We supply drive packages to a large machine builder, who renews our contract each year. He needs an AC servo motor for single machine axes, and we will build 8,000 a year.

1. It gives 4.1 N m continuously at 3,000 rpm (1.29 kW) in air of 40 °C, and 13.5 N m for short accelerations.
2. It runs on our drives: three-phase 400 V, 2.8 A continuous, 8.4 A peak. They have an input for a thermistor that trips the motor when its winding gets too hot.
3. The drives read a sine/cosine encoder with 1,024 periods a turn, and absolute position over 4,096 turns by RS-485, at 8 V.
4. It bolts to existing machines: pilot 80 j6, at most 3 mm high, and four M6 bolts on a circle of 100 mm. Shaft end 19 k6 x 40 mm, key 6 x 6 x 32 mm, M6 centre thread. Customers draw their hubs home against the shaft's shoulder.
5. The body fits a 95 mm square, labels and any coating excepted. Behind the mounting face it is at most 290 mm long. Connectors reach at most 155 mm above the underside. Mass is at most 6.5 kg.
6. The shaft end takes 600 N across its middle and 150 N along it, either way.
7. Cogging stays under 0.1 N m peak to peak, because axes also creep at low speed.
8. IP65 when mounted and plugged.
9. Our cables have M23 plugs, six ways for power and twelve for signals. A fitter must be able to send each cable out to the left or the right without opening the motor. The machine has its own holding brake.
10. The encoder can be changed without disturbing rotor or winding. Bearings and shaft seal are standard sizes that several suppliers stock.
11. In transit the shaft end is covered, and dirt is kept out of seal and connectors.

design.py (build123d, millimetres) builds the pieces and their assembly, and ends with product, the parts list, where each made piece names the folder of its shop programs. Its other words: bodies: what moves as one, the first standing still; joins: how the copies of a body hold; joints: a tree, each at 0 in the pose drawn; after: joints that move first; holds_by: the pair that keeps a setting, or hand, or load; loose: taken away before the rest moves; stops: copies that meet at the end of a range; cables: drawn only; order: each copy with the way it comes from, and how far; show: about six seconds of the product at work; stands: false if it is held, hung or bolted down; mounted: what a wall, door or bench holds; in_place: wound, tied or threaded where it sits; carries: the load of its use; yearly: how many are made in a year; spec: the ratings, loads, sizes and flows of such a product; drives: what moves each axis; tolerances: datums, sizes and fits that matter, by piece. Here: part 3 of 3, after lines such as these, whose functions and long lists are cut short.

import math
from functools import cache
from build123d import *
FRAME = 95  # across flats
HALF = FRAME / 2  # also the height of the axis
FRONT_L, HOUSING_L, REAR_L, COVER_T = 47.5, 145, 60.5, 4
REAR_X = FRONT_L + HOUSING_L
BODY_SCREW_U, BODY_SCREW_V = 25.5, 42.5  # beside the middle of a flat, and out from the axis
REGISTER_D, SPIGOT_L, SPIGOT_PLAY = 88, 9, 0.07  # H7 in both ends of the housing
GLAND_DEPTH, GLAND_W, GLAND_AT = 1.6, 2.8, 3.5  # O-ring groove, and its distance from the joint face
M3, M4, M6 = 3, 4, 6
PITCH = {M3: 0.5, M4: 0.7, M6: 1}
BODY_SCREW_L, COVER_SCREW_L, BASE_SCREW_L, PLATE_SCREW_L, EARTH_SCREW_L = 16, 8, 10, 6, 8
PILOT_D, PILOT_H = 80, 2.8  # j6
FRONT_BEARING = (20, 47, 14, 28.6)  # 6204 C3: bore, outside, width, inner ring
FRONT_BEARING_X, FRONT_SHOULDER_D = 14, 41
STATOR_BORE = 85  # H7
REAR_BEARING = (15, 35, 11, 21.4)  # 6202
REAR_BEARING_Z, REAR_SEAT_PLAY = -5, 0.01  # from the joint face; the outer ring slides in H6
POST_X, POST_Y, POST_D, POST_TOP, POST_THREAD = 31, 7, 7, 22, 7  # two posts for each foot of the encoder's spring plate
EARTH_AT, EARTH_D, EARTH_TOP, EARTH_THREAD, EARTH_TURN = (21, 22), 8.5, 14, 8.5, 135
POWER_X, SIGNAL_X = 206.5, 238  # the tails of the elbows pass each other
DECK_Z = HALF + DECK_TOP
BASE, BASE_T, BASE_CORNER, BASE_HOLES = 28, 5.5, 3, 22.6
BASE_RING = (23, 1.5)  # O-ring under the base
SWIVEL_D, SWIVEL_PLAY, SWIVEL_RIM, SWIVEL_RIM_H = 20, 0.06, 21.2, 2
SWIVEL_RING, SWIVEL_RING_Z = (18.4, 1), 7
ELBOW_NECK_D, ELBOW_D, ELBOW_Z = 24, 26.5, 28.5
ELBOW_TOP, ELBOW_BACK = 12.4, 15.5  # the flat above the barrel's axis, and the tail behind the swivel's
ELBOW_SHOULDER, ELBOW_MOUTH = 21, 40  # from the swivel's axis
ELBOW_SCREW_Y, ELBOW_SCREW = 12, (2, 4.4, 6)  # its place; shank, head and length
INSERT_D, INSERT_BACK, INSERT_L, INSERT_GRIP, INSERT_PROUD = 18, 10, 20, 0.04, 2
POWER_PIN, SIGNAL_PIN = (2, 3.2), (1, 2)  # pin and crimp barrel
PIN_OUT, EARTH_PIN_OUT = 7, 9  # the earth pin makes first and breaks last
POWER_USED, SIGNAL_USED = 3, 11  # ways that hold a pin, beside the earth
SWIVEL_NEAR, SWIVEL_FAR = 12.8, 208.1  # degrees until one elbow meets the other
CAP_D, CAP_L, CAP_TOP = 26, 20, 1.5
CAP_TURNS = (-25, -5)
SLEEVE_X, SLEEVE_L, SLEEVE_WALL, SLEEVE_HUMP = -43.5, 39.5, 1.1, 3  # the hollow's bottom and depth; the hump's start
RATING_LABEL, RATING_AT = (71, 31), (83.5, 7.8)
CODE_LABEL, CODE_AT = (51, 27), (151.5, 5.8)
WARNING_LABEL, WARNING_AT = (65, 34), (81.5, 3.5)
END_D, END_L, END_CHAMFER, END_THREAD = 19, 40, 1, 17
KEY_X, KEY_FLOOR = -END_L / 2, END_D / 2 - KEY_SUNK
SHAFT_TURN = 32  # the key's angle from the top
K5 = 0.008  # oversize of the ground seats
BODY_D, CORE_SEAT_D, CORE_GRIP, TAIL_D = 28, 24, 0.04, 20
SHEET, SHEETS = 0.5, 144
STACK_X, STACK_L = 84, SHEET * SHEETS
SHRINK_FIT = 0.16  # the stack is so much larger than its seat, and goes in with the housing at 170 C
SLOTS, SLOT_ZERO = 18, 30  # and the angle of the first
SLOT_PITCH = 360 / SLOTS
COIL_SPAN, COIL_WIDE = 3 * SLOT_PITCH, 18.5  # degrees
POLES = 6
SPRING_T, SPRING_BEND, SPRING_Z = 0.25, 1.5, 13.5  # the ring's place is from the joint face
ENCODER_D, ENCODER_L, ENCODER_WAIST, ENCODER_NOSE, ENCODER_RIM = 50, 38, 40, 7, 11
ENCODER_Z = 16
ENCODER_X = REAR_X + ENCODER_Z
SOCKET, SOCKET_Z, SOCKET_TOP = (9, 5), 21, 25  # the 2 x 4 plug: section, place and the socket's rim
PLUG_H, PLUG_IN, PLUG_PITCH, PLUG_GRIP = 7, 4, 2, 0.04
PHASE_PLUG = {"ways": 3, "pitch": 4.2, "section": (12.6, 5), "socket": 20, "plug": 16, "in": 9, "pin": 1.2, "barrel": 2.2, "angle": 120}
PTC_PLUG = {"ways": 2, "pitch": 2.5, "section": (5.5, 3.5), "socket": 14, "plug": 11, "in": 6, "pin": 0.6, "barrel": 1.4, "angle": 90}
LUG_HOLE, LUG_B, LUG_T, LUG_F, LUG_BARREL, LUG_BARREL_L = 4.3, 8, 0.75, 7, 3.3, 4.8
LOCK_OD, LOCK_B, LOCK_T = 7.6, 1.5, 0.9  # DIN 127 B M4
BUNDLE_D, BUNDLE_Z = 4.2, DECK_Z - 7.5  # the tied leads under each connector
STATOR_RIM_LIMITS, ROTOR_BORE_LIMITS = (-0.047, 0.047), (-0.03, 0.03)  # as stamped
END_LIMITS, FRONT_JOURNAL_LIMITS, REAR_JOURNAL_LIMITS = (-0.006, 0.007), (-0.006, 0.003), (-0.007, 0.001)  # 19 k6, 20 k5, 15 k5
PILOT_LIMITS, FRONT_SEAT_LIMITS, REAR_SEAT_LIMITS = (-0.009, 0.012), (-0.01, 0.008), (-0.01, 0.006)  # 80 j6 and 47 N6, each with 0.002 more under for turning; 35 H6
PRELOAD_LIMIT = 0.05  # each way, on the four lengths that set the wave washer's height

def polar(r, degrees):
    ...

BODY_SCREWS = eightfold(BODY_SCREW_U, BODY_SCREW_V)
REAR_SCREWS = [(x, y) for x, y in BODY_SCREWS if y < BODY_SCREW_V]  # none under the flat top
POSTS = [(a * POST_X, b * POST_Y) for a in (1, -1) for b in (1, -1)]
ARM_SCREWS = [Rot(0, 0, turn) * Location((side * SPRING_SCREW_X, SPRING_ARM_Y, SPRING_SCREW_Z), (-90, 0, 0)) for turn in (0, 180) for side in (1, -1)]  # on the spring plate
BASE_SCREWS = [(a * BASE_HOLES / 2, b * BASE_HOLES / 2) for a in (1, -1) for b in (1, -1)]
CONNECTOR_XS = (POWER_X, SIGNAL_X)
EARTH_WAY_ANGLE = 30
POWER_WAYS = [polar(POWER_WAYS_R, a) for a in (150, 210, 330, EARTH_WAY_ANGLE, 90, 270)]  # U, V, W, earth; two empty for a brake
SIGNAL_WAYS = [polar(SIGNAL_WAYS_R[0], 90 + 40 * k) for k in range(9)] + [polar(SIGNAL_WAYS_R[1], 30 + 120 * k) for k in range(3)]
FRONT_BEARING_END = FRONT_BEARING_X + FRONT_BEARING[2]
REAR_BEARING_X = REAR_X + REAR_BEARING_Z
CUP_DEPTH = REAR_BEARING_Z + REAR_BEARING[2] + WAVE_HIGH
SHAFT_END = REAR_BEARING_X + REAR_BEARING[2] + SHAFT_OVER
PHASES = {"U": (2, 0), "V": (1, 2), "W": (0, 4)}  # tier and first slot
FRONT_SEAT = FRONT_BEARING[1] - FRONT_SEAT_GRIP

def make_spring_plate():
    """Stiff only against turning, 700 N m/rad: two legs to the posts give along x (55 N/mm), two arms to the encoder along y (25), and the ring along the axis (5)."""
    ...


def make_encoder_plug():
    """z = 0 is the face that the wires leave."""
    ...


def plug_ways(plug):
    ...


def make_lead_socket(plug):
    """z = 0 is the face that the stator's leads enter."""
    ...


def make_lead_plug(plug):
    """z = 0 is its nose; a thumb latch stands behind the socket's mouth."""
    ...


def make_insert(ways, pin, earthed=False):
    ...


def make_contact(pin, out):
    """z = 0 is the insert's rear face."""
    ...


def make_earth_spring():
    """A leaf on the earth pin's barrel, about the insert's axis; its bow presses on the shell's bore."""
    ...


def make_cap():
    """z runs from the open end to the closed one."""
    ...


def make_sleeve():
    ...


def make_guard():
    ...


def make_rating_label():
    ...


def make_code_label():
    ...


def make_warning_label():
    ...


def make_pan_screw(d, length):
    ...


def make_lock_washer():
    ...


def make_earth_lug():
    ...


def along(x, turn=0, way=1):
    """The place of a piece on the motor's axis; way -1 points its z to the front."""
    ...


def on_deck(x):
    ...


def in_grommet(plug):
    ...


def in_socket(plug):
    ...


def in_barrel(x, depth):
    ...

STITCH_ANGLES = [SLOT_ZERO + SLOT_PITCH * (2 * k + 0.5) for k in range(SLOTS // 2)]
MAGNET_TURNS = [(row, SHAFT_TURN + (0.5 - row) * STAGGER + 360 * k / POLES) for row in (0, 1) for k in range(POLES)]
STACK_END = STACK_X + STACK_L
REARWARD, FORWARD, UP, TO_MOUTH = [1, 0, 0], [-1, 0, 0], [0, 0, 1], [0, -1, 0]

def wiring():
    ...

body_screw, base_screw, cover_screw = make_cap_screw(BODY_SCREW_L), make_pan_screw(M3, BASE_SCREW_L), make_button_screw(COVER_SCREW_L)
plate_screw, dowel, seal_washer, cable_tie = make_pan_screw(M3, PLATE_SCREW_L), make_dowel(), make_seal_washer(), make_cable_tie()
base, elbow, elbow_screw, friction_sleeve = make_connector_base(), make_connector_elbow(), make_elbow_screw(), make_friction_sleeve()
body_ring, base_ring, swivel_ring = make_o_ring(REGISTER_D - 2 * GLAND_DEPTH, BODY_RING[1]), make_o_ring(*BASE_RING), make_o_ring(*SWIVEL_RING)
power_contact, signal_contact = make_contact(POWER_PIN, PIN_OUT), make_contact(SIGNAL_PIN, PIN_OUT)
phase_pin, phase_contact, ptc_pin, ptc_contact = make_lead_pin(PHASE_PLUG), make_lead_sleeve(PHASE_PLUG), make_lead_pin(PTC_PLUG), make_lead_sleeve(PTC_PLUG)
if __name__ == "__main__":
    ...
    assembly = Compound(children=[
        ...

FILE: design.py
        in_socket(PHASE_PLUG) * make_lead_plug(PHASE_PLUG),  # Phase plug-1
        *[in_socket(PHASE_PLUG) * Pos(*at) * phase_contact for at in plug_ways(PHASE_PLUG)],  # Phase contact
        in_grommet(PTC_PLUG) * make_lead_socket(PTC_PLUG),  # Thermistor socket-1
        *[in_grommet(PTC_PLUG) * Pos(*at) * ptc_pin for at in plug_ways(PTC_PLUG)],  # Thermistor pin
        in_socket(PTC_PLUG) * make_lead_plug(PTC_PLUG),  # Thermistor plug-1
        *[in_socket(PTC_PLUG) * Pos(*at) * ptc_contact for at in plug_ways(PTC_PLUG)],  # Thermistor contact
        along(ENCODER_X + SOCKET_Z) * Pos(0, SOCKET_TOP + PLUG_H - PLUG_IN) * Rot(90, 0, 0) * make_encoder_plug(),  # Encoder plug-1
        along(REAR_X + SPRING_Z) * make_spring_plate(),  # Spring plate-1
        *[along(REAR_X + SPRING_Z) * place * Pos(0, 0, SPRING_T) * plate_screw for place in ARM_SCREWS],  # Plate screw
        *[along(REAR_X + POST_TOP + SPRING_T) * Pos(*at) * plate_screw for at in POSTS],  # Plate screw
        along(REAR_X + EARTH_TOP) * Pos(*EARTH_AT) * Rot(0, 0, EARTH_TURN) * make_earth_lug(),  # Earth lug-1
        along(REAR_X + EARTH_TOP + LUG_T) * Pos(*EARTH_AT) * make_lock_washer(),  # Lock washer-1
        along(REAR_X + EARTH_TOP + LUG_T + LOCK_T) * Pos(*EARTH_AT) * make_pan_screw(M4, EARTH_SCREW_L),  # Earth screw-1
        *[Pos(x, 0, BUNDLE_Z) * Rot(0, 0, -60) * cable_tie for x in CONNECTOR_XS],  # Cable tie
        *[on_deck(x) * base for x in CONNECTOR_XS],  # Connector base
        *[on_deck(x) * elbow for x in CONNECTOR_XS],  # Connector elbow
        *[on_deck(x) * Pos(0, ELBOW_SCREW_Y, ELBOW_Z + ELBOW_TOP) * elbow_screw for x in CONNECTOR_XS],  # Elbow screw
        *[on_deck(x) * Pos(0, 0, SWIVEL_RIM_H + 1) * friction_sleeve for x in CONNECTOR_XS],  # Friction sleeve
        *[on_deck(x) * Pos(0, 0, SWIVEL_RING_Z) * swivel_ring for x in CONNECTOR_XS],  # Swivel O-ring
        *[on_deck(x) * Pos(0, 0, 0.375 * BASE_RING[1]) * base_ring for x in CONNECTOR_XS],  # Base O-ring
        *[on_deck(x) * Pos(u, v, BASE_T) * base_screw for x in CONNECTOR_XS for u, v in BASE_SCREWS],  # Base screw
        in_barrel(POWER_X, INSERT_BACK) * make_insert(POWER_WAYS, POWER_PIN, earthed=True),  # Power insert-1
        in_barrel(SIGNAL_X, INSERT_BACK) * make_insert(SIGNAL_WAYS, SIGNAL_PIN),  # Signal insert-1
        *[in_barrel(POWER_X, INSERT_BACK) * Pos(*at) * power_contact for at in POWER_WAYS[:POWER_USED]],  # Power contact
        in_barrel(POWER_X, INSERT_BACK) * Pos(*POWER_WAYS[POWER_USED]) * make_contact(POWER_PIN, EARTH_PIN_OUT),  # Earth contact-1
        in_barrel(POWER_X, INSERT_BACK) * Rot(0, 0, EARTH_WAY_ANGLE) * make_earth_spring(),  # Earth spring-1
        *[in_barrel(SIGNAL_X, INSERT_BACK) * Pos(*at) * signal_contact for at in SIGNAL_WAYS[:SIGNAL_USED]],  # Signal contact
        *[in_barrel(x, ELBOW_MOUTH + CAP_TOP - CAP_L) * Rot(0, 0, turn) * make_cap() for x, turn in zip(CONNECTOR_XS, CAP_TURNS)],  # Connector cap
        along(SLEEVE_X, SHAFT_TURN) * make_sleeve(),  # Shaft sleeve-1
        along(-PILOT_H, SHAFT_TURN, -1) * make_guard(),  # Pilot guard-1
        Pos(*RATING_AT, FRAME) * make_rating_label(),  # Rating label-1
        Pos(*CODE_AT, FRAME) * make_code_label(),  # Code label-1
        Pos(WARNING_AT[0], -HALF, HALF + WARNING_AT[1]) * Rot(90, 0, 0) * make_warning_label(),  # Warning label-1
    ])


def copies(name, last, first=1):
    return [f"{name}-{k}" for k in range(first, last + 1)]


def put(names, way, travel):
    return {"put": names if isinstance(names, list) else [names], "from": list(way), "travel": travel}


def outward(turn):
    """The direction of a piece's +y, once it is turned so far about the motor's axis."""
    return [0, *polar(1, 90 + turn)]


def made(folder, material, finish, **more):
    return {"folder": folder, "material": material, "finish": finish, **more}


def bought(name, material, finish, grams, **more):
    return {"bought": name, "material": material, "finish": finish, "grams": grams, **more}


def tapped(size, start, end):
    return {"male": False, "d": size, "pitch": PITCH[size], "from": list(start), "to": list(end)}


def sized(d, z, limits):
    """A round face about a piece's axis, and the limits of its diameter."""
    return {"at": [d / 2, 0, z], "size": limits if isinstance(limits, str) else list(limits)}


def preload_face(d, z):
    """A face of that outer diameter, whose place sets the wave washer's height."""
    return {"at": [d / 2 - 1, 0, z], "place": PRELOAD_LIMIT}


def stitched_phase(angle):
    """The phase whose end turn a stitch at that angle draws in: that of the outer tier, or else of the inner one."""
    return "U" if (angle - SLOT_ZERO - PHASES["U"][1] * SLOT_PITCH) % (2 * COIL_SPAN) < COIL_SPAN else "W"


def screws_from_the_side(first, spots, way):
    """Steps for the body screws of one end: each pair comes in over its flat."""
    pairs = {side: [f"Body screw-{first + k}" for k, at in enumerate(spots) if at[0] * side[0] + at[1] * side[1] == BODY_SCREW_V] for side in ((0, 1), (1, 0), (0, -1), (-1, 0))}
    return [{"put": pair, "path": [[way * (BODY_SCREW_L + 2), 0, 0], [0, 15 * y, 15 * z]]} for (y, z), pair in pairs.items() if pair]


def screws_under_the_elbow(first):
    """Steps for the screws of a connector's base."""
    return [{"put": [f"Base screw-{first + k}" for k, at in enumerate(BASE_SCREWS) if at[1] * way > 0], "path": [[0, 0, BASE_SCREW_L + 0.1], [0, way * ELBOW_MOUTH, 0]]}
            for way in (1, -1)]


def connector(k, name):
    """The copies of a receptacle that swivel, and those that are screwed down."""
    used, earth = (POWER_USED, ["Earth contact-1", "Earth spring-1"]) if name == "Power" else (SIGNAL_USED, [])
    return ([f"Connector elbow-{k}", f"Elbow screw-{k}", f"Friction sleeve-{k}", f"Swivel O-ring-{k}"], [f"Connector base-{k}"],
            [f"{name} insert-1", *copies(f"{name} contact", used), *earth])


def stacked(pack, way):
    """Steps for a pack, as its die builds it: each sheet is pressed into the last."""
    return [{"put": pack[:1]}, *[put(sheet, way, 2) for sheet in pack[1:]]]


def arm_thread(place):
    """A tapped hole of the encoder, under that screw of the spring plate."""
    ends = [(Pos(0, 0, SPRING_Z - ENCODER_Z) * place * Pos(0, 0, z)).position for z in (0, -ENCODER_NOSE)]
    return tapped(M3, *([round(side, 3) for side in end] for end in ends))


PACK = SHEETS // 2 - 1  # sheets on each end sheet of the rotor
STATOR_PACK = ["Stator end lamination-1", *copies("Stator lamination", SHEETS - 1)]
ROTOR_PACKS = [[f"Rotor end lamination-{row + 1}", *copies("Rotor lamination", (row + 1) * PACK, row * PACK + 1)] for row in (0, 1)]
POWER, SIGNAL = connector(1, "Power"), connector(2, "Signal")
CAPS_OFF = {"power cap": CAP_L + 10, "signal cap": 2 * (CAP_L + 10)}  # the caps are pulled off before the elbows are swivelled
CASTING, BARE = "aluminium A380", "#b9b6b0 cast aluminium"
LAMINATION, PLATED = "electrical steel M400-50A", "nickel"
RECEPTACLE = "M23 angled swivel receptacle housing, flange 28, friction swivel, IP67"
POWER_INSERT, SIGNAL_INSERT = "M23 power insert, 6 ways, 630 V 30 A, with crimp pins 2 mm and leading earth", "M23 signal insert, 12 ways, 160 V 7 A, with crimp pins 1 mm"
ENCODER = "optical multiturn sin/cos motor feedback encoder 50 mm, 1024 periods, 4096 turns, RS-485, 7 to 12 V 80 mA"
FRONT_BALL_BEARING = "deep groove ball bearing 6204-2RS C3, 20 x 47 x 14, FKM seals, grease for 150 C"
REAR_BALL_BEARING = "deep groove ball bearing 6202-2RS C3, 15 x 35 x 11, FKM seals, grease for 150 C"
WINDING = "enamelled copper winding wire 0.65 mm, class H, 3 coils of 84 turns, 400 V 2.8 A"
PHASE_CONNECTOR = "keyed latching wire-to-wire connector, 3 ways, 4.2 mm pitch, 600 V 13 A, 150 C, with crimp contacts"
PTC_CONNECTOR = "keyed latching wire-to-wire connector, 2 ways, 2.5 mm pitch, 250 V 3 A, 150 C, with crimp contacts"

product = {
    "name": "AC servo motor, 95 mm frame",
    "yearly": 8000,
    "pieces": {
        "Front casting": made("front_casting", CASTING, BARE),
        "Housing": made("housing", "aluminium 6063-T6", "#141416 paint"),
        "Rear casting": made("rear_casting", CASTING, BARE),
        "Cover": made("cover", CASTING, BARE),
        "Lead grommet": made("lead_grommet", "silicone", "#b5452c rubber"),
        "Shaft": made("shaft", "steel C45", "bright steel"),
        "Stator lamination": made("stator_lamination", LAMINATION, "grey steel"),
        "Stator end lamination": made("stator_end_lamination", LAMINATION, "grey steel"),
        "Rotor lamination": made("rotor_lamination", LAMINATION, "grey steel"),
        "Rotor end lamination": made("rotor_end_lamination", LAMINATION, "grey steel"),
        "Balancing plate": made("balancing_plate", "aluminium 6061-T6", "aluminium"),
        "Slot liner": made("slot_liner", "PET", "#efe6c8 plastic"),
        "Slot wedge": made("slot_wedge", "PET", "#efe6c8 plastic"),
        "Inner phase separator": made("inner_phase_separator", "PET", "#efe6c8 plastic"),
        "Outer phase separator": made("outer_phase_separator", "PET", "#efe6c8 plastic"),
        "Spring plate": made("spring_plate", "stainless spring steel 301", "stainless steel", flexible=True),
        "Connector cap": made("connector_cap", "LDPE", "black plastic", flexible=True),
        "Shaft sleeve": made("shaft_sleeve", "TPE", "#e6d10a plastic"),
        "Pilot guard": made("pilot_guard", "PET", "#dcdade plastic", flexible=True),
        "Rating label": made("rating_label", "PET", "white plastic"),
        "Code label": made("code_label", "PET", "white plastic"),
        "Warning label": made("warning_label", "PET", "#2a2a2c plastic"),
        **{f"Winding {phase}": bought(WINDING, "copper", "copper", 200) for phase in PHASES},
        "Lacing": bought("polyester lacing tape 1.5 mm", "fabric", "white fabric", 0.05),
        "Stator resin": bought("polyester-imide impregnating resin, class H, dipped and baked at 150 C", "resin", "#b9772a plastic", 45),
        "Thermistor": bought("PTC thermistor 145 C, DIN 44081, in a sleeve", "PET", "orange plastic", 0.5),
        "Star splice": bought("parallel crimp splice 1.5 mm2 in a glass fibre sleeve", "copper", "white plastic", 0.6),
        "Magnet": bought("NdFeB arc magnet N38UH, 53 deg x 35.6 x 3.5, edges 2.1, nickel plated", "NdFeB", "nickel", 15.7),
        "Rotor band": bought("glass fibre banding tape 0.3 mm with resin", "glass fibre", "#d9c58f plastic", 16),
        "Key": bought("parallel key DIN6885 A 6 x 6 x 32, steel C45", "steel C45", "bright steel", 8.68),
        "Front bearing inner ring": bought(FRONT_BALL_BEARING, "steel", "bright steel", 29),
        "Front bearing outer ring": bought(FRONT_BALL_BEARING, "steel", "bright steel", 81),
        "Rear bearing inner ring": bought(REAR_BALL_BEARING, "steel", "bright steel", 13),
        "Rear bearing outer ring": bought(REAR_BALL_BEARING, "steel", "bright steel", 33),
        "Bore circlip": bought("bore circlip DIN 472 47 x 1.75, groove 49.5 x 1.85", "spring steel", "blackened spring steel", 6.48, flexible=True),
        "Shaft circlip": bought("shaft circlip DIN 471 20 x 1.2, groove 19 x 1.3", "spring steel", "blackened spring steel", 1.31, flexible=True),
        "Wave washer": bought("nested wave spring washer for bearing 6202, three turns, 34.6 x 28 x 0.4, 4 free, 234 N at 2.2", "spring steel", "bright steel", 3.05, flexible=True),
        "Lip seal": bought("rotary shaft seal 20 x 35 x 7, type AS, fkm", "rubber FKM", "black rubber", 10),
        "Body O-ring": {"bought": "ORING 84x2", "material": "rubber FKM"},
        "Cover O-ring": bought("O-ring ISO 3601, bore 90, cord 1.5, FKM 70", "rubber FKM", "black rubber", 0.95),
        "Base O-ring": {"bought": "ORING 23x1.5", "material": "rubber FKM"},
        "Dowel": {"bought": "ISO2338 3x8"},
        # All screws but the earth screw go in with medium threadlocker.
        "Body screw": {"bought": "ISO4762 M4x16", "finish": "blackened steel"},
        "Cover screw": {"bought": "ISO7380 M3x8"},
        "Sealing washer": bought("flat sealing washer 3.2 x 6 x 0.5, soft aluminium, for M3", "aluminium", "aluminium", 0.027),
        "Base screw": {"bought": "ISO7045 M3x10"},
        "Plate screw": {"bought": "ISO7045 M3x6"},
        "Encoder screw": {"bought": "ISO4762 M4x50"},
        "Earth screw": {"bought": "ISO7045 M4x8"},
        "Lock washer": bought("spring lock washer M4, DIN 127 B, 4.1 x 7.6 x 0.9", "zinc steel", "zinc steel", 0.186),
        "Cable tie": bought("cable tie 2.5 x 100, heat-stabilised nylon, 80 N", "pa66", "natural white nylon", 0.13, flexible=True),
        "Earth lug": bought("crimp ring terminal M4, bare, 0.5-1.5 mm2", "copper, tinned", "tin", 0.56),
        "Encoder body": bought(ENCODER, "aluminium", "#1d2c44 paint", 174, threads=[arm_thread(place) for place in ARM_SCREWS]),
        "Encoder shaft": bought(ENCODER, "stainless steel", "bright steel", 26),
        "Encoder plug": bought("keyed crimp plug 2 x 4, 2 mm pitch, with screen clip", "PA6-GF30", "blue plastic", 0.6),
        "Phase socket": bought(PHASE_CONNECTOR, "PBT-GF30 V0", "white plastic", 2.2),
        "Phase pin": bought(PHASE_CONNECTOR, "brass", "tin", 0.25),
        "Phase plug": bought(PHASE_CONNECTOR, "PBT-GF30 V0", "white plastic", 1.3),
        "Phase contact": bought(PHASE_CONNECTOR, "phosphor bronze", "tin", 0.25),
        "Thermistor socket": bought(PTC_CONNECTOR, "PBT-GF30 V0", "white plastic", 0.7),
        "Thermistor pin": bought(PTC_CONNECTOR, "brass", "tin", 0.06),
        "Thermistor plug": bought(PTC_CONNECTOR, "PBT-GF30 V0", "white plastic", 0.3),
        "Thermistor contact": bought(PTC_CONNECTOR, "phosphor bronze", "tin", 0.08),
        "Connector base": bought(RECEPTACLE, "zinc", PLATED, 18),
        "Connector elbow": bought(RECEPTACLE, "zinc", PLATED, 95),
        "Elbow screw": bought(RECEPTACLE, "steel", "zinc steel", 0.2),
        "Friction sleeve": bought(RECEPTACLE, "TPE", "black plastic", 0.1),
        "Swivel O-ring": bought(RECEPTACLE, "rubber FKM", "black rubber", 0.1),
        "Power insert": bought(POWER_INSERT, "PA6-GF30 V0", "black plastic", 5.5),
        "Power contact": bought(POWER_INSERT, "brass", "gold", 1),
        "Earth contact": bought(POWER_INSERT, "brass", "gold", 1.1),

        "Earth spring": bought(POWER_INSERT, "phosphor bronze", "gold", 0.05, flexible=True),
        "Signal insert": bought(SIGNAL_INSERT, "PA6-GF30 V0", "black plastic", 5.5),
        "Signal contact": bought(SIGNAL_INSERT, "brass", "gold", 0.35),
    },
    "bodies": {
        "stator": ["Housing-1"],
        "rotor": ["Shaft-1", "Key-1", *copies("Balancing plate", 2), *ROTOR_PACKS[0], *ROTOR_PACKS[1], *copies("Magnet", 2 * POLES), "Rotor band-1",
                  "Front bearing inner ring-1", "Rear bearing inner ring-1", "Shaft circlip-1", "Encoder shaft-1", "Encoder screw-1"],
        "power elbow": POWER[0] + POWER[2],
        "signal elbow": SIGNAL[0] + SIGNAL[2],
        "sleeve": ["Shaft sleeve-1", "Pilot guard-1"],
        "power cap": ["Connector cap-1"],
        "signal cap": ["Connector cap-2"],
    },
    "joins": [
        *[[*pair, "press"] for pack in (STATOR_PACK, *ROTOR_PACKS) for pair in zip(pack, pack[1:])],  # peg in pit
        *[[sheet, "Housing-1", "press"] for sheet in STATOR_PACK],  # shrunk in as one pack
        # The resin bonds liners, wedges, coils and stack into one, and each magnet is glued to a whole pack; one piece is named for each
        *[[piece, "Stator resin-1", "glue"] for piece in (STATOR_PACK[0], *copies("Slot liner", SLOTS), *copies("Slot wedge", SLOTS))],
        *[[f"Winding {phase}-1", f"Slot liner-{slot + 1}", "glue"] for phase, (_, slot) in PHASES.items()],
        *[[piece, "Winding V-1", "glue"] for piece in (*copies("Inner phase separator", 2), *copies("Outer phase separator", 2), "Thermistor-1", "Star splice-1")],
        *[[stitch, f"Winding {stitched_phase(angle)}-1", "tie"] for stitch, angle in zip(copies("Lacing", SLOTS), 2 * STITCH_ANGLES)],
        *[[piece, "Shaft-1", "press"] for piece in (*ROTOR_PACKS[0], *ROTOR_PACKS[1], *copies("Balancing plate", 2), "Key-1",
                                                    "Front bearing inner ring-1", "Rear bearing inner ring-1")],
        *[[magnet, ROTOR_PACKS[row][PACK // 2], "glue"] for magnet, (row, _) in zip(copies("Magnet", 2 * POLES), MAGNET_TURNS)],
        *[["Rotor band-1", magnet, "glue"] for magnet in copies("Magnet", 2 * POLES)],
        ["Front bearing outer ring-1", "Front casting-1", "press"],
        ["Lip seal-1", "Front casting-1", "press"],
        *[["Lead grommet-1", piece, "press"] for piece in ("Rear casting-1", "Phase socket-1", "Thermistor socket-1")],
        ["Encoder plug-1", "Encoder body-1", "press"],
        ["Phase plug-1", "Phase socket-1", "press"],
        ["Thermistor plug-1", "Thermistor socket-1", "press"],
        ["Power insert-1", "Connector elbow-1", "press"],
        ["Signal insert-1", "Connector elbow-2", "press"],
        ["Pilot guard-1", "Shaft sleeve-1", "clamp"],
        *[[film, "Housing-1", "glue"] for film in ("Rating label-1", "Code label-1", "Warning label-1")],
    ],
    "joints": [
        {"name": "shaft", "type": "hinge", "on": "stator", "moves": "rotor", "at": [FRONT_BEARING_X, 0, HALF], "axis": REARWARD},
        {"name": "power swivel", "type": "hinge", "on": "stator", "moves": "power elbow", "at": [POWER_X, 0, DECK_Z], "axis": UP,
         "range": [-SWIVEL_FAR, SWIVEL_NEAR], "after": CAPS_OFF, "holds_by": ["Friction sleeve-1", "Connector base-1"]},
        {"name": "signal swivel", "type": "hinge", "on": "stator", "moves": "signal elbow", "at": [SIGNAL_X, 0, DECK_Z], "axis": UP,
         "range": [-SWIVEL_NEAR, SWIVEL_FAR], "after": CAPS_OFF, "holds_by": ["Friction sleeve-2", "Connector base-2"]},
        {"name": "sleeve", "type": "slide", "on": "rotor", "moves": "sleeve", "at": [0, 0, HALF], "axis": FORWARD, "range": [0, END_L + 10], "loose": True},
        *[{"name": f"{name} cap", "type": "slide", "on": f"{name} elbow", "moves": f"{name} cap", "at": [x, -ELBOW_MOUTH, DECK_Z + ELBOW_Z], "axis": TO_MOUTH,
           "range": [0, CAPS_OFF[f"{name} cap"]], "loose": True} for name, x in zip(("power", "signal"), CONNECTOR_XS)],
    ],
    "stops": [{"joint": joint, "at": at, "between": copies("Connector elbow", 2)}
              for joint, way in (("power swivel", -1), ("signal swivel", 1)) for at in (way * SWIVEL_FAR, -way * SWIVEL_NEAR)],
    "drives": [{"joint": "shaft", "by": ["Winding U-1", "Magnet-1"], "rated": 4.1, "peak": 13.5, "speed": 18000, "brake": False}],
    # The drive stands in a cabinet and is left out; it limits the current and holds the safe torque off that a stop button works.
    # 400 V three-phase from the drive: three power pins (30 A), leads of 0.75 mm2, phase plug and socket (13 A), windings U, V and W, star splice.
    # 106 V per 1000 rpm and 7 ohm between phases, cold. With the magnets at 110 C, 4.1 N m at 3000 rpm take 2.7 A, 4.5 at stall 2.8 A, and the peak of 13.5 takes 8.8 A (7.9 cold).
    # Protective earth: the leading power pin, its spring to the shell, a lead of 0.75 mm2, ring terminal and lock washer on a screw of its own. Two ways stay empty, for a brake.
    # 8 V 80 mA from the drive's feedback port: signal pins, two wires, encoder plug; sine, cosine and RS-485 pairs return by six more, beside the screen.
    # PTC thermistor in the rear end turns: two wires, its socket and plug, signal pins, the drive's thermistor input.
    "cables": wiring(),
    "order": [
        {"group": "stator", "steps": [
            *stacked(STATOR_PACK, REARWARD),
            put(copies("Slot liner", SLOTS), REARWARD, STACK_L + 10),
            put(copies("Slot wedge", SLOTS), REARWARD, STACK_L + 10),
            {"put": ["Winding U-1"], "in_place": "wound"},
            put("Outer phase separator-1", FORWARD, 20),
            put("Outer phase separator-2", REARWARD, 20),
            {"put": ["Winding V-1"], "in_place": "wound"},
            put("Inner phase separator-1", FORWARD, 20),
            put("Inner phase separator-2", REARWARD, 20),
            {"put": ["Winding W-1"], "in_place": "wound"},
            put(["Thermistor-1", "Star splice-1"], REARWARD, 20),
            {"put": copies("Lacing", SLOTS), "in_place": "tied"},
            {"put": ["Stator resin-1"], "in_place": "poured"}]},
        {"group": "front pack", "steps": stacked(ROTOR_PACKS[0], REARWARD)},
        {"group": "rear pack", "steps": stacked(ROTOR_PACKS[1], FORWARD)},
        {"group": "rotor", "steps": [
            {"put": ["Shaft-1"]},
            put("Balancing plate-1", REARWARD, 125),
            put("@front pack", REARWARD, SHAFT_END - STACK_X + 5),
            put("@rear pack", REARWARD, SHAFT_END - STACK_X - STACK_L / 2 + 5),
            *[put(magnet, outward(turn), 20) for magnet, (_, turn) in zip(copies("Magnet", 2 * POLES), MAGNET_TURNS)],
            put("Balancing plate-2", REARWARD, 50),
            {"put": ["Rotor band-1"], "in_place": "wound"},
            put(["Rear bearing inner ring-1", "Rear bearing outer ring-1"], REARWARD, 20)]},
        {"group": "front end", "steps": [
            {"put": ["Front casting-1"]},
            put(["Front bearing inner ring-1", "Front bearing outer ring-1"], REARWARD, 50),
            put("Bore circlip-1", REARWARD, 35),
            put("Body O-ring-1", REARWARD, 15),
            put("@rotor", REARWARD, 100),
            put("Shaft circlip-1", FORWARD, 60),
            put("Lip seal-1", FORWARD, 55)]},
        {"group": "rear end", "steps": [
            {"put": ["Rear casting-1"]},
            put(["Body O-ring-2", "Wave washer-1"], FORWARD, 25)]},
        {"group": "encoder", "steps": [
            {"put": ["Encoder body-1", "Encoder shaft-1"]},
            put("Spring plate-1", FORWARD, 35),
            put(copies("Plate screw", 2), UP, 10),
            put(copies("Plate screw", 4, 3), [0, 0, -1], 10)]},
        # Each receptacle is wired on the bench: its leads are crimped to the pins and fed in through the mouth ahead of the insert, and their free ends then get plug or ring terminal.
        *[{"group": f"{name} connector", "steps": [{"put": shell + foot}, put(insert, TO_MOUTH, 35), put(f"Base O-ring-{k}", [0, 0, -1], 5)]}
          for k, name, (shell, foot, insert) in ((1, "power", POWER), (2, "signal", SIGNAL))],
        {"group": "cover", "steps": [{"put": ["Cover-1"]}, put("Cover O-ring-1", FORWARD, 10)]},
        {"put": ["Housing-1"]},
        put("Dowel-1", FORWARD, 10),
        put("Dowel-2", REARWARD, 10),
        put("@stator", REARWARD, 140),
        put("@front end", FORWARD, 160),
        *screws_from_the_side(1, BODY_SCREWS, -1),
        # The two sockets hang on the stator's leads, and the window of the rear casting passes over them.
        put(["Phase socket-1", *copies("Phase pin", PHASE_PLUG["ways"])], REARWARD, 20),
        put(["Thermistor socket-1", *copies("Thermistor pin", PTC_PLUG["ways"])], REARWARD, 20),
        put("@rear end", REARWARD, 35),
        *screws_from_the_side(len(BODY_SCREWS) + 1, REAR_SCREWS, 1),
        put("Lead grommet-1", REARWARD, 65),
        # Plugs and ring terminal go down through the holes of the pad with their receptacles, and are made fast from the open rear end.
        put("@power connector", UP, 20),
        *screws_under_the_elbow(1),
        put("@signal connector", UP, 20),
        *screws_under_the_elbow(5),
        put(["Phase plug-1", *copies("Phase contact", PHASE_PLUG["ways"])], REARWARD, 60),
        put(["Thermistor plug-1", *copies("Thermistor contact", PTC_PLUG["ways"])], REARWARD, 60),
        put("Earth lug-1", REARWARD, 55),
        put("Lock washer-1", REARWARD, 55),
        put("Earth screw-1", REARWARD, 60),
        put("@encoder", REARWARD, 75),
        put("Encoder screw-1", REARWARD, 75),
        put(copies("Plate screw", 8, 5), REARWARD, 50),
        {"put": ["Encoder plug-1"], "path": [[0, 0, PLUG_IN + 1], [35, 0, 0]]},
        {"put": copies("Cable tie", 2), "in_place": "tied"},
        put("@cover", REARWARD, 15),
        put(copies("Sealing washer", 4), REARWARD, 10),
        put(copies("Cover screw", 4), REARWARD, 20),
        put("Key-1", outward(SHAFT_TURN), 10),
        put(["Rating label-1", "Code label-1"], UP, 10),
        put("Warning label-1", TO_MOUTH, 10),
        put(copies("Connector cap", 2), TO_MOUTH, 30),
        put("Shaft sleeve-1", FORWARD, 45),
        put("Pilot guard-1", FORWARD, 50),
    ],
    "show": [
        {"move": {"sleeve": END_L + 10, **CAPS_OFF}, "seconds": 0.8},
        {"move": {"power swivel": -180}, "seconds": 0.7},
        {"move": {"signal swivel": 180}, "seconds": 0.7},
        {"move": {"shaft": 90}, "seconds": 0.5},
        {"move": {"shaft": -90}, "seconds": 0.5},
        {"move": {"shaft": 1440}, "seconds": 3, "steady": True},
    ],
    "tolerances": {
        "Front casting": {"datums": [[HALF - 1, 0, FRONT_L], [FRONT_SEAT / 2, 0, FRONT_BEARING_X + 1]],
                          "features": [sized(FRONT_SEAT, FRONT_BEARING_X + FRONT_BEARING[2] / 2, FRONT_SEAT_LIMITS), sized(PILOT_D, -PILOT_H / 2, PILOT_LIMITS),
                                       preload_face(FRONT_SEAT, FRONT_BEARING_X)]},
        "Housing": {"datums": [[HALF - 1, 0, HOUSING_L], [REGISTER_D / 2, 0, HOUSING_L - GLAND_AT]],
                    "features": [sized(STATOR_BORE, HOUSING_L / 2, "H7"), preload_face(FRAME, 0)]},
        "Rear casting": {"datums": [[HALF - 1, 0, 0], [(REGISTER_D - SPIGOT_PLAY) / 2, 0, 1 - SPIGOT_L]],
                         "features": [sized(REAR_BEARING[1] + REAR_SEAT_PLAY, 0, REAR_SEAT_LIMITS), preload_face(REAR_BEARING[1], CUP_DEPTH)]},
        "Shaft": {"datums": [[BODY_D / 2 - 1, 0, FRONT_BEARING_END], [(CORE_SEAT_D + CORE_GRIP) / 2, 0, STACK_END]],
                  "features": [sized(END_D + K5, KEY_X, END_LIMITS), sized(FRONT_BEARING[0] + K5, FRONT_BEARING_X + FRONT_BEARING[2] / 2, FRONT_JOURNAL_LIMITS),
                               sized(CORE_SEAT_D + CORE_GRIP, STACK_END, "js5"), sized(REAR_BEARING[0] + K5, REAR_X, REAR_JOURNAL_LIMITS), preload_face(TAIL_D, REAR_BEARING_X)]},
        **{sheet: {"features": [sized(STATOR_BORE + SHRINK_FIT, SHEET / 2, STATOR_RIM_LIMITS)]} for sheet in ("Stator lamination", "Stator end lamination")},
        **{sheet: {"features": [sized(CORE_SEAT_D, SHEET / 2, ROTOR_BORE_LIMITS)]} for sheet in ("Rotor lamination", "Rotor end lamination")},
    },
    "carries": [{"on": ["Shaft-1"], "newtons": 600}],
    "stands": False,
    "mounted": ["Front casting-1"],
    "spec": {
        "size": [None, FRAME, None], "grams": 5800, "volts": 400, "watts": 1290, "ip": 65,
        "mates": [["Front casting-1", "PCD 100"], ["Shaft-1", "M6"]],
        "loads": [{"on": "Shaft-1", "newtons": 600, "way": [0, 0, -1], "at": [KEY_X, 0, HALF]}, {"on": "Shaft-1", "newtons": 150, "way": REARWARD, "at": [-END_L, 0, HALF]},
                  {"joint": "shaft", "newton_metres": 13.5}],
    },
}
